We rent welding cells to small fabricators, keep ownership of them and pay for every repair. We need a six-axis arc-welding robot arm with a table that tilts and turns the work; the control cabinet and welding source are bought separately.

1. Volume: 300 stations a year.
2. Price: about 15,000 dollars a station, without cabinet and source.
3. Reach: tool flange at least 1,400 mm from the first axis, with 300° of swing about the base.
4. Payload: 6 kg at the flange. Repeatability ±0.1 mm.
5. Pace: a 90° swing of the arm within 1 s.
6. Work: up to 200 kg, centred on the table, its centre of mass up to 80 mm above it. The table is at least 400 mm across, tilts 90° either way and takes at most 4 s for 90°.
7. Welding: wire and shielding gas, 350 A at 60% duty. It takes our 15 kg wire spools, 300 mm across, 100 mm wide, with a 52 mm bore.
8. The torch works inside frames and corners, so nothing near it may snag.
9. Supply: single-phase 220 V, 4.64 kVA.
10. Protection: IP54, among grinding dust and spatter.
11. The arm may be anchored to a concrete floor. The table gets moved between jobs, so no drilling for it.
12. Mass: at most 450 kg a station, without work.
13. If the arm overruns its swing at full speed, the damage must stay in cheap parts that we change on site.
14. Leads that flex near the wrist must be replaceable without replacing the rest of the harness.

The maker should be a general machinery builder with its own machining, sheet-metal, welding and paint shops, and outside suppliers of castings, forgings, extrusions, mouldings, gears, heat treatment and electronics.

---

**What the loads ask**

The reach sets the link lengths: 155 mm from J1 forward to J2, 655 mm of upper arm, a 180 mm rise to the forearm's line and 580 mm to J5. Stretched out, that gives 155 + 655 + √(180² + 580²) + 137 = 1,554 mm to the flange.

I estimate upper arm, elbow, forearm and wrist at 20, 27, 10 and 3 kg, and the wire feeder with its plates at 5 kg. With 6 kg at the flange, J2 then holds about 515 N m at full stretch. At the required 1,400 mm a raised arm's levers are 0.89 as long, which leaves about 460 N m. With the upper arm level and the elbow bent, only 9 × 9.81 × 0.154 = 14 N m of payload and wrist fall away, and about 500 remain.

On the table, the work's centre lies 213 mm from the tilt axis: 200 × 9.81 × 0.213 = 418 N m. Table and slewing ring bring this to about 460 N m.

**Keeping the cable out of the corners**

A torch cable beside the forearm is cheaper, but it catches on frames. It therefore runs through J4 and through a hollow wrist. The cable is 22 mm thick; the wrist's bore is 35 mm, with an acetal liner inside. A collision sensor with a hoop and a thin lead outside would catch just behind the torch's neck, so this torch has both inside a round body, 60 mm across.

A J6 motor on the wrist would widen the 117 mm housing to about 150 mm just where space is short. Both 100 W wrist motors sit in the forearm instead. J6 is driven by two 3:1 belts, a pair of mitre gears and an 18:90 spur pair, 45:1 in all. A split gear, loaded by six springs, takes the play out of the last mesh.

The feeder could stand beside the spool, but the torch cable would then have to follow the turret and the upper arm too. On the elbow it sits right behind J4. Its 3.5 kg cost J2 about 18 N m.

**Drives, joint by joint**

Every axis has a 3,000 rpm servo with a brake and an absolute encoder.

- J1: 1.5 kW through 69/21 × 32.54 = 107:1, 410 N m rated and 1,225 peak. At 163°/s the arm carries an estimated 300 J, so its inertia is 74 kg m². It gets up to speed in 0.17 s, and 90° takes 0.72 s.
- J2: 1.5 kW at 121:1, 490 N m rated and 1,450 peak. Twelve M10 screws with at least 27.8 kN each on a 48 mm radius hold 12 × 27,800 × 0.15 × 0.048 = 2,400 N m by friction.
- J3: 750 W at 81:1, 160 N m rated against about 125 needed.
- J4: 400 W by belt and a hollow strain-wave unit, 51 N m.
- J5: 100 W, 14 N m rated. The payload at the flange asks 6 × 9.81 × 0.137 = 8.1 N m, plus the wrist's own weight.

The main bearings of J1 to J4 come inside the reducers.

**Links: iron where it is hit, aluminium where it is carried**

At 300 a year the hollow links are sand cast; a die for each would have too few castings to pay for it. The upper arm, elbow, forearm and yoke are A356-T6. The upper arm has 6 mm walls, and in iron it would weigh about 2.7 times as much, all of it on J2. Draft is about 1.5°, and the main machined faces carry 3 mm of stock.

The turret is ductile iron because of the swing stop. A steel post on the base meets a lug on the turret 1.7° past the range. The post's neck is tapered to yield at about 15 kN and to pass on at most 22 kN, which puts 235 MPa into the lug's root. A356-T6 yields at 165 MPa, ductile iron at 320. The post is held by two M12 screws.

The base is cast iron. It stands on a 273 × 8 mm tube between 12 mm plates. The arm's peak moment of 1,550 N m pulls at most 1,550 / (2 × 0.307) = 2.5 kN on one of the four floor anchors.

The four covers over the J1 and J2 motors and the forearm's belts are ABS mouldings on foam gaskets, 3 mm thick and squeezed to 1.9.

**A table that stands without bolts**

The price decides the tilt drive. A 400 W motor with a 3:1 planetary stage ahead of a 164:1 cycloidal reducer gives 1.27 × 492 × 0.77 = 480 N m at 36°/s. A 750 W motor would tilt faster, but 90° in 2.5 s is already inside the limit.

The frame is welded from S235 plate and flat bar. Its rails are 1,200 mm long and reach 0.6 m from the centre; with them the table weighs 146 kg, or 3,394 N with full work.

The tilt takes half a second to start and to stop, at 1.3 rad/s². Inertia and its push at the axis, 0.36 m up, then add (13 + 47 × 0.36) × 1.3 = 39 N m to the 460, and the floor reaction moves 499 / 3,394 = 0.15 m off centre. The driver limits the tilt to 600 N m, where the motor could give 1,000. Even so, an empty table that jams on something standing on the floor can lift its stand: at the rim, 0.26 m from the axis, it pushes with 600 / 0.26 = 2,300 N, against 1,432 N of weight. Nothing may stand within the swing of table and work.

A brake stop from 36°/s has only a few joules to catch, but if the brake fails, up to 460 J fall onto the end stop that the tilt still needs. The common centre of mass is then about 0.3 m up and 0.136 m off centre, so tipping the stand takes 3,394 × (√(0.464² + 0.3²) − 0.3) = 860 J. On rails of 670 mm, 180 J would do it. An empty table falls with about 40 J, and takes about 500 to tip.

The bearing seats are bored from outside after welding, and the tail bearing aligns itself and floats.

A 750 W motor turns the 450 mm table through a 50:1 gearbox and a toothed slewing ring. Welding current must not cross the ring's balls, so laminate insulates the table and a 50 × 20 mm brush collects the current: 350 × √0.6 / 10 = 27 A/cm².

**Leads that twist instead of bending**

The harness makes a slack turn in the base, rises through J1 and crosses J2 and J3 in two conduit loops of about half a metre. J5's and J6's leads part at a plug on the elbow's back. They are coiled 6.25 turns round a guide tube inside J4, with 0.9 m free for ±150°, and end in plugs on the motors.

**Assembly and service**

Pedestal, base, J1 reducer and turret are built upward. The J2 drive and upper arm follow, then the elbow as a finished unit, the forearm, the yoke and the wrist gears. Belts go on before the side covers. The table is built separately. The gear rooms of J1 to J3, J6 and tilt have grease ports; most small ball bearings are sealed for life.

**Check against the brief**

1. Volume: the processes suit it, but the shops' hours for six stations a week must be worked out.
2. Price: not costed. Sand castings, flat-bar weldments and the small tilt motor serve it; quotes must be added up before release.
3. Reach and swing: met, 1,554 mm and 330°. With the upper arm level, J2's load slightly exceeds its rated 490 N m even at 1,400 mm, so J2 needs a stronger drive, or its mean torque over a weld cycle must be worked out before release.
4. Payload: open until J2's drive is settled. J5 bears it at the flange, 8.1 N m plus the wrist's weight against 14; 6 kg held more than about 60 mm in front of it would overload J5. Repeatability: to be tested, since no encoder sits on an output side.
5. Pace: 0.72 s by estimate, to be tested with point 9's cap set.
6. Work: met, with 450 mm, ±90°, and 2.5 + 0.5 = 3 s with starting and stopping. The rated margin is thin, 460 N m against 480, so off-centre work must be lighter; lifting briefly asks 460 + 13 × 1.3 = 477 N m, against the driver's 600.
7. Current and spool: the spool fits, 300 × 100 mm on a 51.6 mm spindle. Torch and brush are listed for 350 and 400 A without a duty, which their makers must state; their heating at 60% duty is to be tested.
8. Snagging: missed in part. The cable passes inside J4 and the wrist, and the torch's sensor and lead lie inside its body, but the cable bows below the forearm between J4 and the wrist. A smooth guard must enclose the bow, which may cost J5 some travel; the bow's path over that travel has to be worked out first.
9. Supply: to be tested. The motors add up to 5.5 kW, so they can't all run at full power together. The cabinet is to be set to cap their joint draw at 4.4 kVA, which leaves 0.24 of the 4.64 kVA for the brakes' 120 W and the encoders' 10 W, and may slow combined moves.
10. IP54: to be tested, once sealed plugs replace the five unrated lead plugs of table and feeder. Against spatter, the ABS covers need a shield or a more heat-proof material.
11. Floor: met at rest and, by estimate, in motion, since a fall brings 460 J and tipping takes 860. That holds only while nothing stands within the swing of table and work, since a jam there can lift the stand, so the driver needs a lower limit for light work; starts and stops, with full work and with an empty table, are to be tested. A table that has been pushed must be located again.
12. Mass: met as drawn, 404 kg by estimate; end stops, guard, spatter protection and any stronger J2 drive must fit into the 46 kg left.
13. Overrun: to be tested on the post, after working out whether reducers and links bear its 22 kN × 0.19 m = 4.2 kN m. Only J1 has a hard stop; the other axes rely on controller limits and brakes. J2, J3 and the tilt need end stops too, worked out for a failed limit or brake and yielding before the aluminium links do. If a brake fails, arm and work can still come down on someone within their range, so both must be propped before anyone reaches under them.
14. Wrist leads: met, though the feeder and the torch cable must come off before the coil can be drawn out.

The guard, the end stops of J2, J3 and the tilt, the sealed plugs and the covers' spatter protection are not in the model that follows yet. I hold back its release for them, for J2's drive and for the quotes; the power cap and the tilt's lower limit for light work are the cabinet's.

design.py (build123d, millimetres) builds the pieces and their assembly, and ends with product, the parts list, where each made piece names the folder of its shop programs. Its other words: bodies: what moves as one, the first standing still; joins: how the copies of a body hold; joints: a tree, each at 0 in the pose drawn; couples: gears, screws, belts and cables; cables: drawn only; order: each copy with the way it comes from, and how far; show: about six seconds of the product at work; stands: false if it is held, hung or bolted down; mounted: what a wall, door or bench holds; yearly: how many are made in a year; spec: the ratings, loads, sizes and flows of such a product; turn: leaves its place by turning; drives: what moves each axis; tools: tool points with their payload. Part 1 of 6:

FILE: design.py
"""Six-axis hollow-wrist MIG welding robot on its pedestal, with wire supply, torch and a tilt-turn positioner."""

import math
from bisect import bisect
from collections import namedtuple
from functools import cache
from itertools import accumulate

from build123d import *


X, Y, Z = Vector(1, 0, 0), Vector(0, 1, 0), Vector(0, 0, 1)
UP = (Align.CENTER, Align.CENTER, Align.MIN)
FLIP = Rot(180, 0, 0)

# Axes and pose. The arm reaches toward -x; each link's pieces are drawn in that link's frame.
PEDESTAL_H, TURRET_Z = 470, 218  # floor to mounting face; mounting face to the turret's underside
J2_X, J2_Z, UPPER_ARM, J4_Z, J5_X = -155, 192, 655, 180, -580
SWING, LEAN, ELBOW_BEND, WRIST_BEND = 5, 44.5, 2, 30
FLOOR = Rot(0, 0, SWING)
BASE = FLOOR * Pos(0, 0, PEDESTAL_H)
TURRET = Pos(0, 0, PEDESTAL_H + TURRET_Z)
ARM = TURRET * Pos(J2_X, 0, J2_Z) * Rot(0, 90 - LEAN, 0)
ELBOW = ARM * Pos(-UPPER_ARM, 0, 0) * Rot(0, ELBOW_BEND - 90, 0)
FOREARM = ELBOW * Pos(0, 0, J4_Z)
WRIST = FOREARM * Pos(J5_X, 0, 0) * Rot(0, -WRIST_BEND, 0)
STAND = FLOOR * Pos(-1080, 22, 0)
SPOOL_TURN = 10
BRACKET = TURRET * Rot(0, 0, SPOOL_TURN)

# Shop standards
DRAFT, STOCK, LEAD = 1.5, 3, 0.5  # casting draft, machining stock, lead-in chamfer
PLAY, WIDE_PLAY = 0.04, 0.12  # taken off a pilot's diameter, and off one over 100 mm
TIGHT, K5 = 0.09, 0.01  # interference of a pressed diameter, and of a bearing's seats
PITCH = {3: 0.5, 4: 0.7, 5: 0.8, 6: 1, 8: 1.25, 10: 1.5, 12: 1.75}
CLEAR = {3: 3.4, 4: 4.5, 5: 5.5, 6: 6.6, 8: 9, 10: 11, 12: 13.5}
HEAD = {3: 5.5, 4: 7, 5: 8.5, 6: 10, 8: 13, 10: 16, 12: 18}
WASHER = {6: (6.4, 12, 1.6), 8: (8.4, 16, 1.6), 10: (10.5, 20, 2)}  # ISO 7089: bore, outside, thickness
KEY_W, KEY_FLOOR = 3, 2.2  # key and its seat's floor on the 8 mm shafts: as on the 40 mm servos, one size over DIN 6885's
GASKET_T, GASKET_GAP = 3, 1.9  # closed-cell foam under the covers, free and squeezed
WITNESS_D, GAUGE_D = 3, 6  # holes that line up at an axis's zero: side by side on the arm, for one pin in the positioner
Bolts = namedtuple("Bolts", "size length r count start", defaults=[0])
Grub = namedtuple("Grub", "size length shaft z")  # a hub's set screw, opposite its keyway

# Bought drive units, to catalogue sizes
Servo = namedtuple("Servo", "frame pilot spigot circle screw flange shaft reach key stator brake encoder")
SERVO_130 = Servo(130, 110, 5, 145, 8, 12, 22, 45, 6, 100, 40, 30)
SERVO_80 = Servo(80, 70, 3, 90, 5, 8, 19, 35, 6, 80, 30, 25)
SERVO_60 = Servo(60, 50, 3, 70, 5, 7, 14, 30, 5, 68, 30, 22)
SERVO_40 = Servo(40, 30, 2.5, 46, 4, 5, 8, 25, 3, 60, 28, 22)
SHIELD_T = 4  # the end shield under the encoder cap of a 60 mm servo
KEY_RISE = {3: 1.2, 5: 2, 6: 2.5, 10: 3}  # DIN 6885: how far the key stands out of the shaft
SHAFT_THREAD = {22: 8, 19: 6, 14: 5}  # DIN 332 D: the thread in a shaft's end
Cycloidal = namedtuple("Cycloidal", "pilot back flange thick nose carrier face case_bolts output_bolts dowel_r")
RV_J2 = Cycloidal(150, 28, 186, 18, 150, 128, 42, Bolts(8, 35, 84, 12, 15), Bolts(10, 35, 48, 12, 15), 30)
RV_J3 = Cycloidal(96, 22, 130, 14, 104, 84, 40, Bolts(6, 25, 58.5, 12, 15), Bolts(8, 30, 31, 9), 22)
RV_TILT = Cycloidal(110, 10, 159, 13, 130, 104, 40, Bolts(6, 20, 73, 12, 15), Bolts(10, 25, 40, 9, -90), 24)
DOWEL_D, DOWEL_L = 6, 20  # clocks each of these reducers' outputs
SLOT_ROOM = 0.5  # what a dowel's slot leaves free at each end and under the dowel
Bearing = namedtuple("Bearing", "bore outside width")
B_696, B_698, B_6805, B_6810, B_2205, B_CROSSED = Bearing(6, 15, 5), Bearing(8, 19, 6), Bearing(25, 37, 7), Bearing(50, 65, 7), Bearing(25, 52, 18), Bearing(50, 80, 13)
FLOATING = 0.02  # play of the seat in which an outer ring finds its own place
J1_SEAL, TUBE_SEAL, J4_SEAL, J6_SEAL = Bearing(240, 270, 12), Bearing(55, 70, 7), Bearing(100, 120, 8), Bearing(58, 72, 5)

# Pedestal and base (z from the mounting face)
PLATE, PLATE_T, COLUMN_D, COLUMN_WALL = 560, 12, 273, 8
ANCHORS = [(x, y) for x in (-205, 205) for y in (-228, 228)]
FOOT, FOOT_T, FOOT_CORNER = 360, 24, 42
ANCHOR_L, FOOT_DOWELS = 45, [(-66, 167), (90, 166), (66, -167), (-166, 90)]
FOOT_PIN_L, FOOT_RELIEF = 35, (160, 2)  # the foot's edge is relieved between its corners
FOOT_BOLTS = [(sx * x, sy * y) for x, y in ((150, 115), (115, 150)) for sx in (-1, 1) for sy in (-1, 1)]
DRUM_R, DRUM_H, DRUM_WALL = 160, 174, 9
DECK_WALL, DECK_FLAT_R = (20, 10), 95  # how far the deck reaches under the J1 carrier's seat, out to this radius and at the drum
BOX_END, BOX_W, BOX_Z, BOX_WALL, BOX_RIM = 305, 176, (42, 160), 7, (40, 2)  # the rim's length and height
BOX_MID = sum(BOX_Z) / 2
BOX_SCREWS = [(x, y) for x in (-79, 79) for y in (-50, 50)]
SOCKETS, SOCKET_CUT, SOCKET_SCREWS = (-48, 0), (35, 60), [(x, y) for x in (-16, 16) for y in (-41.5, 41.5)]  # size 10B housings
BOARD, BOARD_X, BOARD_HOLES, BOARD_T, STANDOFF_L = (44, 86), 46, [(x, y) for x in (-17, 17) for y in (-38, 38)], 1.6, 10
BOARD_PLUG, BOARD_CELL, CELL_PEGS = (-12, 26), (9, 26), [(15, 23.25), (3, -23.25)]
STOP_X, STOP_Z, STOP_T, STOP_FOOT, STOP_HEAD = 190, BOX_Z[1] - 5, 25, (112, 18), 22  # meets the turret's lug 1.7 degrees past J1's range
STOP_SCREWS, STOP_NECK = [(0, -43), (0, 43)], (18, 13)  # the neck's width at the foot and under the head
STOP_GAP = 2  # from the post's top to the spool's angle
BUFFER_D, BUFFER_L, BUFFER_Z, BUFFER_STUD = 20, 16, TURRET_Z + 6.5 - STOP_Z, (6, 10)  # the spool's angle passes over the buffers
CONNECTOR_T, CLAMP_X, CLAMP_H, CLAMP_BORE, EARTH_AT = 4, 200, 35, 48, (DRUM_R + 1, -65, 122)

# J1 (z from the turret's underside)
DECK_Z, J1_FLANGE_Z, RING_Z = -76, -40, (-58, -42)  # carrier's seat; case flange's seat; the ring's spigot and shoulder
RING_PARTING, RING_BOSSES = -42, [(-127.5, 24), (-66, 58), (66, 58), (108, 24)]  # angle and width under the turret's screws
J1_CARRIER, J1_PILOT, J1_FLANGE, J1_FLANGE_T, RING_BORE, RING_D = 150, 182, 222, 18, 224, 314
J1_CARRIER_BOLTS, J1_CASE_BOLTS, J1_WHEEL_BOLTS = Bolts(10, 75, 57, 8, 22.5), Bolts(8, 35, 102, 12, 15), Bolts(5, 25, 38, 6)
J1_MODULE, J1_TEETH, J1_RATIO, J1_WHEEL_T = 2, (21, 69), 32.54, 16
J1_MOTOR_X, J1_MOTOR_Z, GEAR_ROOM_Z = J1_MODULE * sum(J1_TEETH) / 2, 40, 26
TUBE_BORE, TUBE_FLANGE = 49, 72
WEAR_SLEEVE, CASE_RELIEF = Bearing(235, J1_SEAL.bore, 16), 4  # the J1 seal's track; height of the milled floor under the turning case

# Turret
FLANGE_R, FLANGE_T, TURRET_HALF, TURRET_WALL = 174, 17, 92, 8
STOP_LUG_R, STOP_LUG_W, STOP_LUG_BLEND = 208, 30, 10
TURRET_BOLTS = [(-78, -102), (39, -130), (76, -124), (76, 124), (39, 130), (-40, 124)]
BARREL_R, BARREL_Y, BARREL_BORE, BARREL_DIMPLE = 106, (-93, 104), 188, (-148, 35)  # the dimple's angle and y
J2_MOTOR_Y, J2_SEAT_Y = 17, 70
SLOPE_AT, SLOPE_ANGLE = (55, 152), 40
SLOPE = Pos(SLOPE_AT[0], 0, SLOPE_AT[1]) * Rot(0, SLOPE_ANGLE, 0)  # the joint face of the J1 motor's cover
HOOD_SCREWS = [(x, y) for x in (-85, 75) for y in (-88, 88)]
HOOD_ROWS = [(0, -158, 153, 92, 12, 55), (40, -138, 143, 89, 18, 55), (72, -90, 120, 80, 25, 50), (94, -35, 80, 58, 25, 40), (102, 0, 50, 30, 15, 20)]  # height, ends, half width, corner radii
CAP_SCREWS = Bolts(5, 16, 98.5, 3, 60)
CAP_STEPS = [(0, 103.5, 135), (46, 102, 133), (83, 72, 108)]  # height, radius, drop of the tail
COVER_WALL = 3
POST_Y = 106
HARNESS_PORT = (-8, 78)  # x and z of the gland in the turret's far wall
ZERO_BLOCK, ZERO_T, ZERO_SCREWS, ZERO_PLATE = (34, 28), 8, [(-7, 7), (7, 7)], (22, 10)

# Spool bracket and spool (bracket's frame)
ANGLE_X, ANGLE_Y, ANGLE_T, ANGLE_LEGS = (-55, 80), -168, 6, 45
ANGLE_BOLTS, SPOOL_ARM_T = [(-32, 50), (50, 50)], 6
SPOOL_AT, SPOOL_D, SPOOL_W, SPINDLE_BOLTS = (140, 208), 318, 156, Bolts(8, 16, 30, 3, 90)

# Upper arm: x along it, its two edges in z, inner and outer face in y
ARM_ROWS = [(-640, -66, 68, 122, 186), (-560, -58, 74, 128, 192), (-450, -48, 82, 136, 202), (-350, -50, 83, 138, 206),
            (-250, -61, 85, 135, 208), (-150, -87, 91, 127, 206), (-80, -102, 97, 115, 203), (-20, -101, 99, 112, 198)]
ARM_FACE, ARM_PARTING, ARM_WALL, ARM_SEAT, ARM_WEB = 106, 165, 6, 112, 130
Hub = namedtuple("Hub", "x r back pocket reducer lid_bolts")
SHOULDER_HUB, ELBOW_HUB = Hub(0, 105, 208, 144, RV_J2, Bolts(4, 10, 78, 4, 45)), Hub(-UPPER_ARM, 77, 192, 94, RV_J3, Bolts(4, 10, 52, 4, 45))
GLAND_D, GLAND_FLANGE, GLAND_L, GLAND_BORE, GLAND_BOLTS, INSERT_L = 32, 52, 26, 29, Bolts(4, 10, 22, 2, 45), 14
CONDUIT_D, LEAD_RING, EARTH_D, ARM_EARTH_X = 28.5, 8.2, 3.5, 26  # corrugated conduit NW 23; the circle that the leads lie on
LEAD_D = dict(J1=(9, 6), J2=(9, 6), J3=(7, 5.5), J4=(6, 5.5), J5=(4.5, 4.5), J6=(4.5, 4.5))  # power lead, encoder lead

# Elbow
HUB_R, HUB_Y, J3_MOTOR_Y, J3_SEAT_Y = 83, (-12, 103), -33, 72
J4_R, J4_FRONT, J4_BACK, J4_SEAT_X, J4_RISE = 72, -222, -22, -202, 2.5  # the barrel's crown rises toward the back
LUG_X, LUG_Y, LUG_H, LUG_FLOOR, J4_MOTOR_Y = -56, -158, 110, -49, -105.5
JUNCTION_Y, JUNCTION_AT, JUNCTION_PLATE = -52, (-90, 70), (96, 80)
JUNCTION_SCREWS = [(x, y) for x in (-41, 41) for y in (-33, 33)]
BELT_COVER_SCREWS = [(-140, -45), (-140, 45), (2, -63), (-36, 54), (60, -24), (60, 24)]
PADS_X, PAD_Y, PAD_Z = (-114, -49), 50, 265
SHELF_Z, SHELF_BOLTS = 77, [(x, y) for x in (22, 56) for y in (8, 42)]
ELBOW_PORT, LEAD_PORT = (-130, 128), (66, 118)  # the gland on the far side (x, z), and the wrist leads' socket at the back (y, z)
M23_HOLE, M23_FLANGE, M23_SCREWS, M23_BACK, M23_PLUG = 20, (28, 3), Bolts(3, 10, 16, 4, 45), 16, (26, 8, 56)  # M23 flange socket; its plug's diameter and two ends
WRIST_LEADS, LEAD_WAY_X, LEAD_WAY_D = Bolts(0, 0, 3.6, 4, 45), -272, 22  # the four leads of J5 and J6, and their way up into the forearm's motor room
JUNCTION_NOTCHES, NOTCH, NOTCH_LEADS = dict(J3=(6, -32), J4=(21, 32)), (48, 18), dict(J3=(-16, -7), J4=(-7, -16))  # where the two motors' leads come out
SLIDE, SLIDE_T, TENSION_Z = (72, 70), 8, 15
J4_PILOT, J4_FLANGE, J4_FLANGE_T, J4_OUTPUT_X, J4_INPUT_X, J4_BORE = 100, 124, 10, -238, -160, 44
J4_CASE_BOLTS, J4_OUTPUT_BOLTS, J4_INPUT_BOLTS = Bolts(5, 20, 56, 8, 22.5), Bolts(6, 30, 34, 8, 22.5), Bolts(4, 12, 32, 4, 45)
J4_WALL, J4_THREAD, J4_DOWEL = 17, 14, Bolts(DOWEL_D, DOWEL_L, J4_OUTPUT_BOLTS.r, 1)  # the forearm's wall under the output screws, and the depth of their threads
SLEEVE_BORE, SLEEVE_D, GUIDE_BORE, GUIDE_D, SLEEVE_BOLTS, SHEET_T = 40, 42, 24, 26, Bolts(3, 6, 27, 3, 60), 3  # the wrist's leads lie between sleeve and guide tube
SLEEVE_SEAT, GUIDE_SEAT, GUIDE_LIP, BUSH_D, BUSH_FLANGE = 7, 14, 18, 54, (58, 2)  # the steps in the collar and the bush at their two ends
COIL_R, COIL_TURNS, COIL_STEP, LEAD_WINDOW = 16.5, 6.25, (18, 3.5), (10, 20.5, 3)  # degrees and mm from lead to lead; the window that they leave by
# Pitch line over the tips; the groove's root radius, flank angle, tip radius and depth; belt and pulley sizes
Belt = namedtuple("Belt", "pitch line root flank tip depth width back pulley")
HTD_5, GT_3 = Belt(5, 0.57, 1.6, 6, 0.5, 2.2, 10, 1.7, 14), Belt(3, 0.38, 0.95, 9, 0.3, 1.2, 6, 1.3, 9)  # grooves for HTD 5M and 3MGT belts
PULLEY_FLANGE = 1.8
J4_TEETH, J5_TEETH, J6_TEETH, J4_BELT_X = (24, 50), (20, 26), (20, 60), -33
J4_FLAT = 0.8  # on the J4 shaft, for its pulley's set screw

# Forearm (z from the J4 axis)
ARCH_TOP, ARCH_BOTTOM, NOSE_R = [(-250, 103), (-420, 100), (-572, 40)], [(-250, 14), (-400, 4), (-565, -50)], 56
CHEEK_IN, CHEEK_SEAT, CHEEK_OUT, SIDE_COVER_H = 57, 65, 82, 16
CHEEK_RELIEF = 1.5  # milled off the inside of the near cheek, where the yoke passes on its way in
COLLAR_R, COLLAR_X, TUNNEL_R = 65, (-236, -270), 42
THROAT_ROWS = [(-450, -2, 50, 60), (-400, -17, 56, 66), (-340, -41, 58, 64), (-262, -61, 61, 61)]  # x, bottom, top, half width
SIDE_SCREWS = [(-256, 98), (-256, 19), (-434, 92), (-432, 1.5), (-584, 51), (-576, -51)]
SIDE_HOLE = 4.8  # ISO 273 coarse for M4: room for the long covers' shrinkage
J6_MOTOR_AT, J5_MOTOR_AT, IDLER_AT = (-303, 70), (-362, 70), (-418, 50)
MOTOR_PLATE, MOTOR_PLATE_T, MOTOR_SLOTS = (74, 44), 5, [(-29, 0), (29, -12), (29, 12)]
IDLER_BOLTS, IDLER_D, IDLER_L, IDLER_TRAVEL = Bolts(4, 10, 18.5, 3, 80), 26, 26, 2  # the idler slides, to tension the wrist's belt
HAND_WINDOW, TAIL_PLUG = 34, 7  # opening over each wrist motor's plugs, and how far these stand off its axis
BELT_Y = 78, 88, 85  # first and second J6 belt, J5 belt
J5_PILOT, J5_FLANGE, J5_OUTPUT, J5_FACE_Y = 64, 92, 70, 46
J5_CASE_BOLTS, J5_OUTPUT_BOLTS = Bolts(4, 12, 39, 6), Bolts(3, 20, 24, 16, 11.25)
CHEEK_BORE, CHEEK_CAP_BOLTS, TRUNNION_BOLTS = 74, Bolts(3, 10, 40.5, 6), Bolts(3, 10, 32.5, 6, 30)

# Wrist (from the J5 axis)
EAR_R, EAR_Y, EAR_BORE, LEG_W = 41, (30, 55), 58, 44
NEAR_EAR_IN, PLUG_SEAT, PLUG_SHOULDER, PLUG_FLANGE_T = 23.5, 55, 29, 2  # the near ear's inner face, and the plug's seat in it
CLIP_T, CLIP_GROOVE = 2, (61, 2.15)  # DIN 472 for a bore of 58
HOUSING_R, HOUSING_X, BULGE_R, WRIST_CAP_T, WRIST_BORE = 55, (-68, -99), 19, 12, 35
BULGE_STEP_X, BULGE_STEP = -71, (14, 44)  # milled off the back of the bulge, 2 clear of the near cheek at the end of J5's range
J6_MODULE, J6_SPUR, J6_CASE = 0.8, (18, 90), 0.15  # the teeth's hard case is a fifth of the module deep
MITRE_MODULE, MITRE_TEETH, MITRE_BACK, MITRE_HUB, MITRE_SEAT, SHIM = 1.5, 20, 24, 18, 12, (8, 14, 0.5)
PLUG_Y, SEAL_PLATE_T, WRIST_DOWELS = 26, 8, Bolts(4, 16, 48.5, 2, 112.5)  # floor of the ear's plug
CAP_BOLTS, CAP_SINK, NIP = Bolts(4, 16, 48.5, 4, 67.5), 4.5, 0.2  # the wrist cap's own screws, and the gap that the seal plate keeps from it
SCISSOR_PLAY = 0.2  # end play between ground faces
SCISSOR_T, SCISSOR_BORE, SCISSOR_SPRINGS = 3, 53, Bolts(4, 10, 30.5, 6, 30)  # the springs' diameter, fitted length, radius, number and first angle
SPRING_WIRE, SPRING_COILS, SPRING_FREE = 0.8, 7, 12
LAY_Y = -J6_MODULE * sum(J6_SPUR) / 2
LAY_BEARINGS_X, J6_GEAR_X, LINER_X = (-31, -80), (-87, -98), -76
WRIST_CAP_SCREWS = [*[(48.5 * math.cos(math.radians(a)), 48.5 * math.sin(math.radians(a))) for a in (-135, -90, -45, 0, 45, 90, 135)], (-53, -11), (-53, 11)]
TOOL_X, TOOL_D, TOOL_PILOT, INSULATOR_T = -137, 70, 50, 4
J6_BOLTS, TOOL_BOLTS = Bolts(3, 25, 21.5, 6), Bolts(4, 20, 29, 6, 30)  # tool flange: six M4, 10 deep
TOOL_PIN, MOUNT_PILOT = Bolts(4, 16, TOOL_BOLTS.r, 1), 42  # clock and centre the torch
NECK_X, NECK_BEND_X, NECK_R, NECK_ANGLE, NECK_END = -276, -296, 80, 27, 99

# Wire feeder (elbow's frame)
CHANNEL_X, CHANNEL_Y, CHANNEL_H, CHANNEL_T = (-14, 80), (-62, 84), 36, 4
FEEDER_PLATE_X, FEEDER_PLATE_Y, FEEDER_PLATE_T = (8, 290), (-8, 72), 6
FEEDER_BOLTS, WIRE_Y, WIRE_Z = [(x, y) for x in (168, 272) for y in (6, 56)], -18, 178
VALVE_AT, VALVE_SCREWS, OUTLET_X, NIPPLE_X = (64, 102), [(-10, 0), (10, 0)], 154, 108

# Positioner
RAIL, RAIL_Y, PAN_W, PAN_T = (1200, 100, 25), 265, 230, 8  # so long that falling work can't tip the stand
TILT_Z, UPRIGHT_R, UPRIGHT_Y, UPRIGHT_T, RIM_W, RIM_T = 360, 106, 246, 25, 64, 8
CRADLE_W, CRADLE_Y, CRADLE_Z, SIDE_T, END_T = 270, 232, (-74, 70), 10, 12
WINDOWS, WINDOW_D, END_BORE = (-155, 0, 155), 90, 30
TURN_MODULE, TURN_TEETH, GEARBOX_RATIO, GEARBOX_L, GEARBOX_NOSE, GEARBOX_SINK = 2.5, (24, 108), 50, 104, 16, 4
GEARBOX_END = SERVO_80._replace(frame=100, pilot=90, circle=120, screw=8, shaft=32, reach=54, key=10)  # its output side
TURN_Y = -TURN_MODULE * sum(TURN_TEETH) / 2
SLEW_H, SLEW_BOLTS, TABLE_BOLTS, GEARBOX_BOLTS = 47, Bolts(8, 40, 86, 8, 22.5), Bolts(8, 25, 115, 12, 5), Bolts(GEARBOX_END.screw, 16, GEARBOX_END.circle / 2, 4, 45)
TABLE_D, TABLE_T, TABLE_SINK, TABLE_SINK_D = 450, 16, 11.6, 17
LOW_HEAD = (5, 5)  # DIN 7984 M8, height and key: the table's insulated screws stay 3 below the work
TABLE_WASHER, TABLE_DOWELS, TABLE_DOWEL_IN = (8.4, 15, 1.6), Bolts(10, 20, TABLE_BOLTS.r, 2, 20), 8  # ISO 7092; how far the dowels stand in the table
ADAPTER_H, ADAPTER_T, ADAPTER_BOSS, ADAPTER_PAD = 22, 10, (104, 14), (72, 94)  # the round boss's diameter and height; the pad across flats and corners
SLEW_D, SLEW_BORE, TABLE_PILOT, LINING_T = 204, 205, 200, 2  # the slewing ring's pilots; the insulation under table and brush
ADAPTER_BOLTS, STUB_BOLTS, HOUSING_BOLTS = Bolts(6, 40, 58.5, 4, 45), RV_TILT.output_bolts._replace(count=3), RV_TILT.case_bolts._replace(count=4, start=0)
STAGE_D, STAGE_T, STAGE_PILOT = 130, 18, (96, 9)  # the ring gear of the tilt reducer's planetary stage, and its pilot in the adapter
SUN_D, RING_GEAR_D, STAGE_TEETH, SUN_END = 36, 72, (14, 24), 34  # pitch circles; the teeth and the sun's end, from the motor's face
STAGE_PORT_Z, STAGE_PORT_THREAD, STAGE_PORT_WAY = 26.5, 6, 3  # the ring gear's grease ports, from the motor's face
STAGE_RATIO, TILT_RATIO = 1 + RING_GEAR_D // SUN_D, 164  # planetary and cycloidal stage
END_FACING, STUB_SHOULDER = 1, 18  # what is milled off the cradle's ends; from there to the tail bearing
TILT_GAUGE, TURN_GAUGE, WORK_H = (0, -59), (-100, 115), 160  # the zero pins' holes; height of 200 kg of steel on the table
BRUSH_Y, BRUSH_SCREWS, TRACK, RETURN_CLAMP = 180, [(-39, 0), (39, 0)], (26, 1), (104, 120)
BRUSH_FACE, BRUSH_FOOT = (50, 20), (94, 28)  # the copper-graphite brush, along and across its track, and its holder's foot
DECK_CLAMPS = [RETURN_CLAMP, (-104, 150), (-104, -90), (104, -90)]  # tooling holes under the table; the first then takes the return cable's clamp
TWIN_CLAMP, TWIN_HOLES, TURN_LEADS = (36, 30, 28), [(-10, 13), (10, 13)], (7, 6)  # DIN 3015-3 twin clamp for the turn motor's two leads
TWIN_ON_DECK, TWIN_ON_PAN = (80, -85), (90, -90)
CRADLE = STAND * Pos(0, 0, TILT_Z)


# ---------------------------------------------------------------- places and features

CUTS = []  # the machined features of the piece that was built last; its program is written from them


def at(x=0, y=0, z=0, axis=Z):
    """A place whose z points along axis; its x is the frame's x, or its y where the axis is x."""
    return Location(Plane((x, y, z), x_dir=Y if abs(axis.X) > 0.9 else X, z_dir=axis))


def down(depth):
    return Pos(0, 0, -depth)


def up(height):
    return Pos(0, 0, height)


def ring(place, bolts):
    return [place * Rot(0, 0, bolts.start + 360 * k / bolts.count) * Pos(bolts.r, 0, 0) for k in range(bolts.count)]


def grid(place, points):
    return [place * Pos(x, y, 0) for x, y in points]


def motor_bolts(servo, length=0):
    return Bolts(servo.screw, length, servo.circle / 2, 2 if servo is SERVO_40 else 4, 45)


def polar(r, angle):
    return r * math.cos(math.radians(angle)), r * math.sin(math.radians(angle))


def spun(profile):
    """The solid of revolution about z of a closed (r, z) profile."""
    return Solid.revolve(Face(Wire.make_polygon([(r, 0, z) for r, z in profile])), 360, Axis.Z)


def rod(place, d, length):
    return place * Solid.make_cylinder(d / 2, length)


def block(x, y, z):
    """A box between the limits x, y and z."""
    return Solid.make_box(abs(x[1] - x[0]), abs(y[1] - y[0]), abs(z[1] - z[0]), Plane((min(x), min(y), min(z))))


def outline(*corners):
    """A face with corners (x, y) or (x, y, radius)."""
    face = Face(Wire.make_polygon([c[:2] for c in corners]))
    for x, y, r in (c for c in corners if len(c) > 2):
        face = face.fillet_2d(r, [face.vertices().sort_by_distance((x, y, 0))[0]])
    return face if face.normal_at().Z > 0 else -face


def pad(x, y, r):
    return outline((x[0], y[0], r), (x[1], y[0], r), (x[1], y[1], r), (x[0], y[1], r))


def disc(d, x=0, y=0):
    return Face(Wire.make_circle(d / 2, Plane((x, y, 0))))


def slot(length, w):
    """An oblong along x, length overall."""
    a, r = (length - w) / 2, w / 2
    return Face(Wire([Edge.make_line((-a, -r), (a, -r)), Edge.make_three_point_arc((a, -r), (a + r, 0), (a, r)),
                      Edge.make_line((a, r), (-a, r)), Edge.make_three_point_arc((-a, r), (-a - r, 0), (-a, -r))]))


def drawn(face, near, far=0, edge=0):
    """A face in x and z, drawn with draft from y = 0 to y = -near and y = far; its end faces' edges are rounded."""
    halves = []
    for way, length in ((-1, near), (1, far)):
        if length:
            start = Plane.XZ * face
            end = Pos(0, way * length, 0) * (Plane.XZ * Face(face.outer_wire().offset_2d(-length * math.tan(math.radians(DRAFT)))))
            half = Solid.make_loft([start.outer_wire(), end.outer_wire()], ruled=True)
            halves.append(half.fillet(edge, half.faces().sort_by(Axis.Y)[0 if way < 0 else -1].edges()) if edge else half)
    return halves[0] + halves[1:] if halves[1:] else halves[0]


def remove(places, tool, kind=None, **sizes):
    places = [places] if isinstance(places, Location) else list(places)
    add([place * tool for place in places], mode=Mode.SUBTRACT)
    if kind:
        CUTS.append(dict(kind=kind, places=places, **sizes))


def bore(places, d, depth, inner=0, over=0, lead=LEAD):
    """A milled round seat; inner is the hole that is already there, over the stock above the place."""
    mouth = [(d / 2, -lead), (d / 2 + lead, 0), (d / 2 + lead, over + 0.01)] if lead else [(d / 2, over + 0.01)]
    remove(places, spun([(0, -depth), (d / 2, -depth), *mouth, (0, over + 0.01)]), "bore", d=d, depth=depth, inner=inner, over=over, lead=lead)


def spot(places, d, inner=0, over=STOCK):
    """A round face, milled down to the place."""
    bore(places, d, 0, inner, over, 0)


def spigot(place, d, depth, outer, over=1):
    """Mills away all between d and outer, which leaves a round spigot."""
    tool = spun([(d / 2 - LEAD, over), (d / 2 - LEAD, 0), (d / 2, -LEAD), (d / 2, -depth), (outer / 2, -depth), (outer / 2, over)])
    remove(place, tool, "spigot", d=d, depth=depth, outer=outer, over=over)


def pocket(places, w, h, r, depth=0, over=0):
    """A milled rectangle with round corners."""
    tool = Pos(0, 0, -depth) * Solid.extrude(pad((-w / 2, w / 2), (-h / 2, h / 2), r), Z * (depth + over + 0.01))
    remove(places, tool, "pocket", w=w, h=h, r=r, depth=depth, over=over)


def back_face(place, d, stock, through):
    """The far side of a wall, faced through its bore; the place lies on the finished face."""
    remove(place, rod(Pos(0, 0, -stock), d, stock), "back face", d=d, stock=stock, through=through)


def clip_groove(place, d, width, through):
    """A groove in a bore, from the place down."""
    remove(place, rod(down(width), d, width), "clip groove", d=d, width=width, through=through)


def drill(places, d, depth, through=True):
    """A blind hole ends in the drill's point."""
    tool = rod(down(depth), d, depth + 0.01) if through else spun([(0, -depth - 0.3 * d), (d / 2, -depth), (d / 2, 0.01), (0, 0.01)])
    remove(places, tool, "drill", d=d, depth=depth, through=through)


def ream(places, d, depth, through=False):
    """H7, for a dowel; a blind hole is drilled 1 deeper."""
    tail = [(0, -depth)] if through else [(0, -depth - 1 - 0.18 * d), (d / 2 - 0.1, -depth - 1), (d / 2 - 0.1, -depth)]
    remove(places, spun([*tail, (d / 2, -depth), (d / 2, 0.01), (0, 0.01)]), "ream", d=d, depth=depth, through=through)


def dowel_slot(place, d, depth):
    """For a dowel that only clocks the piece: it lies along the place's x, in line with the pilot or the other dowel that locates it."""
    length, w, depth = d + 2 * SLOT_ROOM, d + PLAY, depth + SLOT_ROOM
    sections = [up(z) * slot(length + 2 * lead, w + 2 * lead).outer_wire() for z, lead in ((-depth, 0), (-LEAD, 0), (LEAD, 2 * LEAD))]
    remove(place, Solid.make_loft(sections, ruled=True), "dowel slot", length=length, w=w, depth=depth, along=way(place, X))


def radial(frame, r, angle, z):
    """A place on a cylinder about the frame's z, pointing outward."""
    return frame * Rot(0, 0, angle) * at(r, 0, z, X)


def witness(place):
    drill(place, WITNESS_D, 3.5, through=False)


def counterbore(places, d, depth):
    remove(places, rod(Pos(0, 0, -depth), d, depth + 0.01), "counterbore", d=d, depth=depth)


def tap(places, size, depth, through=False, hole=0):
    """A thread, plain at its major diameter; it is drilled three pitches deeper, or as deep as hole."""
    core, end = (size - PITCH[size]) / 2, hole or depth + 3 * PITCH[size]
    tail = [(0, -depth)] if through else [(0, -end), (core, -end), (core, -depth)]
    remove(places, spun([*tail, (size / 2, -depth), (size / 2, 0.01), (0, 0.01)]), "tap", size=size, depth=depth, through=through, hole=end)


def grease_port(places, wall):
    """M6 for a plug or a nipple, open through the wall."""
    tap(places, 6, 9, hole=wall + 2)


def tooling(places, depth, d, stock):
    """A hole for one of the screws that hold a piece on the mill, drilled through its stock."""
    remove([p * up(stock) for p in places], rod(down(depth + stock), d, depth + stock), "tooling", d=d, depth=depth + stock)


def on_hub(grub, height):
    return at(-grub.shaft / 2 - height, 0, grub.z, -X)


def grub_hole(grub, outside, relief=0):
    """Only the inner three diameters are tapped; the relief takes out a pulley's tooth."""
    wall = outside - grub.shaft / 2
    thread = min(wall - relief, 3 * grub.size)
    if thread < wall:
        drill(on_hub(grub, wall), CLEAR[grub.size], wall - thread, through=False)
    tap(on_hub(grub, thread), grub.size, round(thread + 0.5, 2), through=True)


def turned(profile):
    """A turned body from its (r, z) profile; a corner with a third figure is chamfered by that much."""
    points = []
    for before, corner, after in zip([profile[-1], *profile], profile, [*profile[1:], profile[0]]):
        here = Vector(corner[:2])
        points += [tuple(here + (Vector(p[:2]) - here).normalized() * corner[2])[:2] for p in (before, after)] if len(corner) > 2 else [corner]
    add(spun(points))
    CUTS.append(dict(kind="turn", profile=points))


def ring_groove(pilot, z):
    """The groove for an O-ring of 2 mm cord in a turned pilot, with its middle at z."""
    remove(up(z + 6), o_groove(pilot), "groove", d=pilot - 3, z=(z - 1.4, z + 1.4))


def keyway(servo, z0, z1):
    """The keyway for a servo's shaft."""
    to = servo.shaft / 2 + KEY_RISE[servo.key] + 0.2
    remove(Pos(), block((0, to), (-servo.key / 2, servo.key / 2), (z0, z1)), "keyway", w=servo.key, to=to, z=(z0, z1))


def on_shaft(z):
    return at(KEY_FLOOR, 0, z, X) * Rot(0, 0, 90)


def keyseat(z, length):
    remove(on_shaft(z), prism(slot(length, KEY_W), 0, KEY_W + 1), "keyseat", length=length, w=KEY_W, depth=B_698.bore / 2 - KEY_FLOOR)


def gear_outline(module, teeth, backlash=0.1):
    """Involute teeth of 20 degrees, one of them on +x."""
    pitch, angle = module * teeth / 2, math.radians(20)
    base, tip, root = pitch * math.cos(angle), pitch + module, pitch - 1.25 * module
    involute = lambda r: math.tan(a := math.acos(min(base / r, 1))) - a
    half = lambda r: math.degrees((math.pi * module / 2 - backlash) / (2 * pitch) + involute(pitch) - involute(r))
    start = max(base, root)
    radii, step, edges = (start, (start + tip) / 2, tip), 360 / teeth, []
    for k in range(teeth):
        rise, fall = ([polar(r, k * step + way * half(r)) for r in radii[::-way]] for way in (-1, 1))
        foot, heel, next_foot = (polar(root, k * step + a) for a in (-half(root), half(root), step - half(root)))
        edges += [Edge.make_three_point_arc(*rise), Edge.make_three_point_arc(rise[-1], polar(tip, k * step), fall[0]), Edge.make_three_point_arc(*fall)]
        edges += [Edge.make_line(foot, rise[0]), Edge.make_line(fall[-1], heel)] if start > root else []
        edges.append(Edge.make_three_point_arc(heel, polar(root, (k + 0.5) * step), next_foot))
    return Face(Wire(edges))


def teeth(module, count, z0, z1, backlash=0.1):
    gaps = disc(module * (count + 4)) - gear_outline(module, count, backlash)
    remove(Pos(), prism(gaps.face(), z0, z1), "teeth", module=module, count=count, z=(z0, z1), backlash=backlash)


def tip_r(module, count):
    """Radius of a gear's blank, just inside the full tip."""
    return module * (count + 2) / 2 - 0.02


def flat(face, t):
    """A laser-cut blank."""
    extrude(face, t, dir=Z)
    CUTS.append(dict(kind="blank", face=face, t=t))


def prism(face, z0, z1):
    return Solid.extrude(Pos(0, 0, z0) * face, Z * (z1 - z0))


def holed(face, points, d):
    return (face - [disc(d, x, y) for x, y in points]).face()


def circle_of(bolts):
    return [polar(bolts.r, bolts.start + 360 * k / bolts.count) for k in range(bolts.count)]


# ---------------------------------------------------------------- lofted skins


def section(x, y0, y1, z0, z1, n, mid, slope):
    """The outline across X at x: y0 to y1 wide at height mid, z0 to z1 high; n is how full it is, slope its draft."""
    y, half, edges = (y0 + y1) / 2, (y1 - y0) / 2, []
    for high in (z1 - mid, z0 - mid):
        lean = min(slope * abs(high), 0.6 * half)
        turns = [k * math.pi / 400 for k in range(401)]
        rise = [abs(math.sin(t)) ** (2 / n) if 0 < k < 400 else 0 for k, t in enumerate(turns)]
        fine = [Vector(x, y + (half - lean * r) * math.copysign(abs(math.cos(t)) ** (2 / n), math.cos(t)), mid + high * r) for t, r in zip(turns, rise)]
        run = [0, *accumulate((b - a).length for a, b in zip(fine, fine[1:]))]
        spots = [(bisect(run, s := run[-1] * k / 12) - 1, s) for k in range(1, 12)]
        points = [fine[0], *(fine[i] + (fine[i + 1] - fine[i]) * ((s - run[i]) / (run[i + 1] - run[i])) for i, s in spots), fine[-1]]
        ways = [Vector(0, -lean, way * high).normalized() * (run[-1] / 12) for way in (1, -1)]
        edges.append(Edge.make_spline(points, ways, parameters=list(range(13)), scale=False))
    return Wire(edges)


def even(rows, count=16):
    """Rows at even steps, on curves that pass through the given ones and never overshoot them."""
    steps = [math.hypot(b[0] - a[0], max(abs(v - u) for u, v in zip(a[1:], b[1:]))) for a, b in zip(rows, rows[1:])]
    rates = [[(v - u) / h for u, v in zip(a, b)] for a, b, h in zip(rows, rows[1:], steps)]
    slopes = [rates[0], *([2 * p * q / (p + q) if p * q > 0 else 0 for p, q in zip(a, b)] for a, b in zip(rates, rates[1:])), rates[-1]]
    for i in range(count):
        s, k = i * sum(steps) / (count - 1), 0
        while k < len(steps) - 1 and s > steps[k]:
            s, k = s - steps[k], k + 1
        t, h = s / steps[k], steps[k]
        yield [(1 + 2 * t) * (1 - t) ** 2 * a + t * (1 - t) ** 2 * h * p + t * t * (3 - 2 * t) * b + t * t * (t - 1) * h * q
               for a, b, p, q in zip(rows[k], rows[k + 1], slopes[k], slopes[k + 1])]


def body(rows, n, mid, plane=Plane.XY, draft=2.5):
    """A smooth solid along X through rows (x, y0, y1, z0, z1), widest at z = mid."""
    return Solid.make_loft([plane * section(*row, n, mid, math.tan(math.radians(draft))) for row in even(rows)])


ACROSS = Plane((0, 0, 0), x_dir=X, z_dir=Y)  # for lofts that part at a y: their width is the link's -z


def blend(shape, r, pick):
    """Rounds the edges that pick chooses."""
    return shape.fillet(r, [e for e in shape.edges() if pick(e)])


def flow(a, b, r):
    """Joins two solids with a fillet where they meet."""
    both = a + b
    return both.fillet(r, new_edges(a, b, combined=both))


# ---------------------------------------------------------------- castings: each gives its skin, with stock, and its cored rooms

SLANT = math.tan(math.radians(DRAFT))

@cache
def base_casting():
    a, b = FOOT / 2, FOOT / 2 - FOOT_CORNER
    corners = [(x * sx, y * sy, 8) for sx, sy, way in ((1, 1, 1), (-1, 1, -1), (-1, -1, 1), (1, -1, -1)) for x, y in ((a, b), (b, a))[::way]]
    deck, top, half = TURRET_Z + DECK_Z, FOOT_T + 1.6, BOX_W / 2
    with BuildPart() as skin:
        extrude(Pos(0, 0, -STOCK) * outline(*corners), top + STOCK, taper=DRAFT)
        fillet(skin.faces().sort_by(Axis.Z)[-1].edges(), 3)
        add(spun([(0, FOOT_T), (DRUM_R, FOOT_T), (DRUM_R - 3.5, DRUM_H + STOCK), (0, DRUM_H + STOCK)]))
        fillet([e for e in skin.edges().filter_by(GeomType.CIRCLE) if DRUM_R - 1 < e.radius <= DRUM_R], 8)
        box = outline((-half - 1.5, BOX_Z[0], 4), (half + 1.5, BOX_Z[0], 4), (half - 1.5, BOX_Z[1], 6), (-half + 1.5, BOX_Z[1], 6))
        extrude(Plane.YZ.offset(100) * box, BOX_END - 100, dir=X)
        extrude(Plane.YZ.offset(BOX_END - BOX_RIM[0]) * Face(box.outer_wire().offset_2d(BOX_RIM[1])), BOX_RIM[0], dir=X)
        well = spun([(0, deck + 7), (130, deck + 7), (131.5, DRUM_H + 5), (0, DRUM_H + 5)])
        add(blend(well, 5, lambda e: e.geom_type == GeomType.CIRCLE and e.center().Z < deck + 8), mode=Mode.SUBTRACT)
    with BuildPart() as rooms:
        r, (middle, rim) = DRUM_R - DRUM_WALL, (deck - t for t in DECK_WALL)
        room = spun([(0, -10), (r + 1, -10), (r - 2, rim), (DECK_FLAT_R, middle), (24, middle), (24, deck + 12), (0, deck + 12)])
        add(blend(room, 12, lambda e: e.geom_type == GeomType.CIRCLE and DECK_FLAT_R - 1 < e.radius < r))
        inside = pad((BOX_WALL - half, half - BOX_WALL), (BOX_Z[0] + BOX_WALL, BOX_Z[1] - BOX_WALL), 5) - [disc(20, y, BOX_MID + z) for y, z in BOX_SCREWS]
        extrude(Plane.YZ.offset(DRUM_R + 1) * inside, BOX_END - DRUM_R + 5, dir=X)
        extrude(Plane.YZ.offset(120) * pad((-50, 50), (BOX_Z[0] + 12, deck - 20), 12), 50, dir=X)
        extrude(up(STOP_Z - 17) * pad((DRUM_R - 10, STOP_X + 26), (-half, half), 3), 30, mode=Mode.SUBTRACT)  # beam under the J1 stop
    return skin.part, rooms.part


@cache
def ring_casting():
    low, step, out = RING_Z[0] - 2, RING_Z[1] - 2, RING_D / 2 + 2
    with BuildPart() as skin:
        add(spun([(J1_PILOT / 2 - 2.5, low), (J1_SEAL.bore / 2 + 2, low), (J1_SEAL.bore / 2 + 2.5, step), (out + 1.2, step), (out + 1.2, RING_PARTING), (out, 2), (RING_BORE / 2 - 2, 2),
                  (RING_BORE / 2 - 3.2, J1_FLANGE_Z + 2), (J1_PILOT / 2 - 3.2, J1_FLANGE_Z + 2), (J1_PILOT / 2 - 3.2, RING_PARTING)]))
        groove = blend(spun([(119, 3), (120.5, -35), (149.5, -35), (151, 3)]), 5, lambda e: e.center().Z < -34)
        bosses = [Rot(0, 0, angle) * Solid.extrude_taper(down(36) * pad((105, 165), (-w / 2, w / 2), 2), Z * 40, DRAFT) for angle, w in RING_BOSSES]
        add(groove.cut(*bosses), mode=Mode.SUBTRACT)
    return skin.part, None


def turret_body(inset):
    """The turret's neck and motor housing: round in plan, flat at the sides, flaring into the barrel at the front."""
    i, half = inset, TURRET_HALF - inset
    flare = Edge.make_three_point_arc((138 - i, 0, 14), (165 - i, 0, 70 + i / 2), (212 - i, 0, 107 + i))
    rest = Wire.make_polygon([flare @ 1, (212 - i, 0, 320), (0, 0, 320), (0, 0, 14), flare @ 0], close=False)
    plan = Rot(0, 0, 90) * Solid.revolve(Face(Wire([flare, *rest.edges()])), 360, Axis.Z) + (rod(at(0, 0, 14), 2 * (FLANGE_R - 2 - i * 0.75), 300) & block((0, 200), (-100, 100), (0, 400)))
    high, low = ((SLOPE * Pos(s, 0, 12 if inset else 0)).position for s in (-196, 170))
    side = outline((-230, 0), (low.X, 0), (low.X, low.Z), (high.X, high.Z), (J2_X, J2_Z), (-230, 150))
    return plan & Solid.extrude(Plane.XZ.offset(half) * side, Y * 2 * half)


@cache
def turret_casting():
    near, far = BARREL_Y[0] - STOCK, BARREL_Y[1] + STOCK
    barrel, roof = at(J2_X, 0, J2_Z, Y), (FLANGE_R + 1) * SLANT
    with BuildPart() as skin:
        lens = outline((-FLANGE_R - 1, -5), (0, -5 - roof), (FLANGE_R + 1, -5), (FLANGE_R + 1, FLANGE_T + 0.3), (0, FLANGE_T + 0.3 + roof), (-FLANGE_R - 1, FLANGE_T + 0.3))
        flange = spun([(0, -20), (FLANGE_R, -20), (FLANGE_R, FLANGE_T - 3), (FLANGE_R - 3, FLANGE_T), (FLANGE_R - 9, 30), (0, 30)])
        add(Solid.extrude(Plane.YZ.offset(-200) * lens, X * 400) & flange)
        flank = [(-STOP_LUG_R, STOP_LUG_W / 2, 2), (-FLANGE_R - 1, STOP_LUG_W / 2, STOP_LUG_BLEND), (6 - FLANGE_R, STOP_LUG_W), (20 - FLANGE_R, STOP_LUG_W)]
        lug = prism(outline(*flank, *[(x, -y, *r) for x, y, *r in flank[::-1]]), -5, 30)
        add(lug & drawn(pad((-STOP_LUG_R - 5, 25 - FLANGE_R), (0.2, FLANGE_T + 1), 2), STOP_LUG_W + 2, STOP_LUG_W + 2))  # J1 stop lug
        neck = turret_body(0)
        add(blend(neck, 6, lambda e: e.center().X < -100 and e.center().Z < 110 and abs(abs(e.center().Y) - TURRET_HALF) < 0.1 and e.geom_type != GeomType.LINE))
        add(barrel * spun([(0, near), (BARREL_R + near * SLANT, near), (BARREL_R, 0), (BARREL_R - far * SLANT, far), (0, far)]))
        add(drawn(outline((26, 10), (88, 10), (86, 112, 8), (28, 116, 8)), POST_Y, POST_Y, 4))  # lifting posts
        add(drawn(outline((-62, 10), (-36, 10), (-38, 50, 6), (-60, 50, 6)), 100, 0, 3))
    with BuildPart() as rooms:
        add(turret_body(TURRET_WALL) & block((-200, 200), (-100, 100), (FLANGE_T - 2, 400)))
        add(rod(barrel * Pos(0, 0, -120), 2 * BARREL_R - 3, 240), mode=Mode.SUBTRACT)
        add(block((-200, -58), (-100, 100), (J2_Z, 400)), mode=Mode.SUBTRACT)
        add(rod(at(), 164, J1_MOTOR_Z - 5), mode=Mode.SUBTRACT)  # gear case
        extrude(pad((J1_MOTOR_X - 62, J1_MOTOR_X + 90), (-63, 63), 12), J1_MOTOR_Z + STOCK, mode=Mode.SUBTRACT)  # motor seat
        add(spun([(0, -14), (72, -14), (72, GEAR_ROOM_Z - STOCK), (25, GEAR_ROOM_Z - STOCK), (25, 50), (0, 50)]))
        add(rod(at(J1_MOTOR_X, 0, -14), 44, 64))
        seat, bore_r = J2_SEAT_Y - RV_J2.back - 2 - STOCK, BARREL_BORE / 2
        add(barrel * spun([(0, near - 5), (bore_r, near - 5), (bore_r, J2_MOTOR_Y - 9), (bore_r - 6, J2_MOTOR_Y - STOCK), (52, J2_MOTOR_Y - STOCK), (52, seat + 6),
                           (72, seat + 6), (72, J2_SEAT_Y + STOCK), (90, J2_SEAT_Y + STOCK), (90, far + 5), (0, far + 5)]))
        extrude(Plane.YZ.offset(J2_X + 70) * pad((-66, -6), (J2_Z - 45, J2_Z + 15), 14), 50, dir=X)  # cable window
    return skin.part, rooms.part


@cache
def arm_casting():
    rows = [(x, -top, -bottom, y0, y1) for x, bottom, top, y0, y1 in ARM_ROWS]
    with BuildPart() as skin:
        add(body(rows, 3.5, ARM_PARTING, ACROSS))
        for hub, turn in ((SHOULDER_HUB, 0), (ELBOW_HUB, 180)):
            face, back, r = ARM_FACE - STOCK, hub.back + STOCK, hub.r - 0.7
            ends = Wire.make_polygon([(r - 19, 0, back), (0, 0, back), (0, 0, face), (r, 0, face)], close=False)
            side = Edge.make_spline([(r, 0, face), (r + 5, 0, ARM_PARTING), (r - 19, 0, back)], [(0.1, 0, 1), (0, 0, 1), (-1, 0, 0.5)])
            add(at(hub.x, 0, 0, Y) * Rot(0, 0, turn) * Solid.revolve(Face(Wire([*ends.edges(), side])), 360, Axis.Z))
    with BuildPart() as rooms:
        w = ARM_WALL
        add(body([(x, a + w, b - w, y0 + w, y1 - w) for x, a, b, y0, y1 in rows[1:-2]] + [(-100, -84, 86, 132, 196)], 3.5, ARM_PARTING, ACROSS))
        for hub, to in ((SHOULDER_HUB, -110), (ELBOW_HUB, -550)):
            r, floor = hub.pocket / 2, ARM_WEB + STOCK
            add(at(hub.x, 0, 0, Y) * spun([(0, floor), (r + 8, floor), (r + 17, floor + 9), (r + 17, hub.back - 32), (r, hub.back - 12), (r, hub.back + 8), (0, hub.back + 8)]))
            extrude(Plane.YZ.offset(hub.x) * pad((142, 178), (-32, 40), 12), abs(to - hub.x), dir=X if to > hub.x else -X)
    return skin.part, rooms.part


def elbow_outline(inset):
    """The elbow's side: round about J3, with a straight chin up to the J4 barrel and a shelf at the back."""
    i, r = inset, HUB_R - inset
    chin = Vector(J4_FRONT + 7 + i, 92 + i / 2)
    touch = math.degrees(math.atan2(chin.Y, chin.X) + math.acos(r / chin.length))
    rest = Wire.make_polygon([(r, 0), (r - 5, SHELF_Z + 4 - 1.6 * i), (J4_BACK + 8 - 2 * i, SHELF_Z + 4 - 1.6 * i), (J4_BACK + 8 - 2 * i, 236 - i), (-170 + i, 238 - i), (chin.X, 180), chin, polar(r, touch)], close=False)
    face = Face(Wire([*rest.edges(), Edge.make_three_point_arc(polar(r, touch), polar(r, -60), (r, 0))]))
    for corner, radius in (((-170 + i, 238 - i), 40), ((chin.X, 180), 40), ((chin.X, chin.Y), 25), ((r, 0), 60), ((r - 5, SHELF_Z), 11), ((J4_BACK, SHELF_Z), 3), ((J4_BACK, 236), 11)):
        face = face.fillet_2d(radius, [face.vertices().sort_by_distance((*corner, 0))[0]])
    return face if face.normal_at().Z > 0 else -face


@cache
def elbow_casting():
    barrel, (jx, jz), (jw, jh) = at(0, 0, J4_Z, X), JUNCTION_AT, JUNCTION_PLATE
    back, far = J4_BACK + STOCK, HUB_Y[1] - 5
    rib = lambda x, z, w, y: (Pos(x, 0, z) * outline((-w, -y, w - 0.5), (w, -y, w - 0.5), (w + 1.5, 0, 100), (w, y, w - 0.5), (-w, y, w - 0.5), (-w - 1.5, 0, 100))).outer_wire()
    with BuildPart() as skin:
        crown = rod(at(J4_FRONT, 0, J4_Z) * Rot(0, 90 - J4_RISE, 0) * Pos(0, 0, -10), 2 * J4_R, J4_BACK - J4_FRONT + 60)
        crown = flow(crown, drawn(pad((LUG_X - 6.5, J4_BACK + 16), (J4_Z - LUG_H / 2, J4_Z + LUG_H / 2), 11), -LUG_Y, 0, 6), 6)
        for x, r in zip(PADS_X, (5, 4)):
            crown = flow(crown, Solid.make_loft([rib(x, PAD_Z + 0.3, 7, PAD_Y + 7), rib(x, J4_Z + 10, 11, PAD_Y + 11)], ruled=True), r)
        add(crown & block((J4_FRONT - STOCK, back), (-200, 100), (0, 300)))
        add(drawn(elbow_outline(0), -HUB_Y[0], far, 8))
        add(drawn(outline((-200, 150, 8), (-189, 92, 12), (-132, jz - jh / 2 - 6, 12), (jx + jw / 2 + 1, jz - jh / 2 - 6, 7), (jx + jw / 2 + 1, 150, 8)), 1 - JUNCTION_Y, 0, 6))
        add(at(0, 0, 0, Y) * spun([(0, 60), (HUB_R - 7, 60), (HUB_R - 9, HUB_Y[1] + STOCK), (0, HUB_Y[1] + STOCK)]))
        add(drawn(pad((-44, 44), (-44, 44), 9), STOCK - J3_MOTOR_Y))
        add(block((back, 120), (-200, 200), (SHELF_Z, 300)), mode=Mode.SUBTRACT)
    with BuildPart() as rooms:
        add(Solid.extrude(Plane.XZ.offset(5) * elbow_outline(9), Y * (far - 2)))
        add(rod(barrel * Pos(0, 0, -260), 2 * J4_R - 3, 260), mode=Mode.SUBTRACT)
        add(rod(at(0, J3_SEAT_Y - 20, 0, Y), 2 * HUB_R - 10, 70), mode=Mode.SUBTRACT)
        add(at(0, 0, 0, Y) * spun([(0, -10), (39.5, -10), (39.5, 32), (52.5, 34), (52.5, 56), (0, 56)]), mode=Mode.SUBTRACT)  # keeps the J3 reducer's grease in
        add(block((-2, 90), (-20, 110), (SHELF_Z - 18, 90)), mode=Mode.SUBTRACT)
        add(at(0, 0, 0, Y) * spun([(0, J3_MOTOR_Y - 8), (32, J3_MOTOR_Y - 8), (32, 40), (45, 40), (45, J3_SEAT_Y + STOCK), (62, J3_SEAT_Y + STOCK), (62, HUB_Y[1] + 8), (0, HUB_Y[1] + 8)]))
        extrude(Plane.XZ * pad((jx - jw / 2 + 13, jx + jw / 2 - 13), (jz - jh / 2 + 8, jz + jh / 2 - 10), 10), 6 - JUNCTION_Y, dir=-Y)
        add(barrel * spun([(0, J4_FRONT - 8), (59.5, J4_FRONT - 8), (59.5, J4_SEAT_X - STOCK), (47, J4_SEAT_X - STOCK), (47, -182), (64, -178), (64, -68), (56, -60), (27, -60),
                           (27, LUG_FLOOR + 2), (57, LUG_FLOOR + 2), (57, back + 5), (0, back + 5)]))
        add(rod(at(LUG_FLOOR + 2, 4, J4_Z + 20, X), 92, back + 3 - LUG_FLOOR))
        extrude(Plane.YZ.offset(LUG_FLOOR + 2) * pad((LUG_Y + 10, 0), (J4_Z - 39, J4_Z + 39), 8), 34, dir=X)
    return skin.part, rooms.part


def arch_outline(inset=0, crown=0, corner=6):
    """The forearm's side: an arch that ends in the round nose about J5."""
    i = inset
    top = [(x - i * (k == 0) + i * 0.5 * (k == 2), z - i + crown * (1, 1, 0.4)[k]) for k, (x, z) in enumerate(ARCH_TOP)]
    bottom = [(x - i * (k == 0) - i * 0.3 * (k == 2), z + i) for k, (x, z) in enumerate(ARCH_BOTTOM)]
    arch = Face(Wire([Edge.make_three_point_arc(*top), Edge.make_line(top[-1], bottom[-1]), Edge.make_three_point_arc(*bottom), Edge.make_line(bottom[0], top[0])]))
    face = ((arch if arch.normal_at().Z > 0 else -arch) + disc(2 * (NOSE_R - i), J5_X)).face()
    ends = face.vertices().sort_by(Axis.X)
    face = face.fillet_2d(corner, ends[-2:])
    return face.fillet_2d(20 + i, face.vertices().sort_by(Axis.X)[:2])
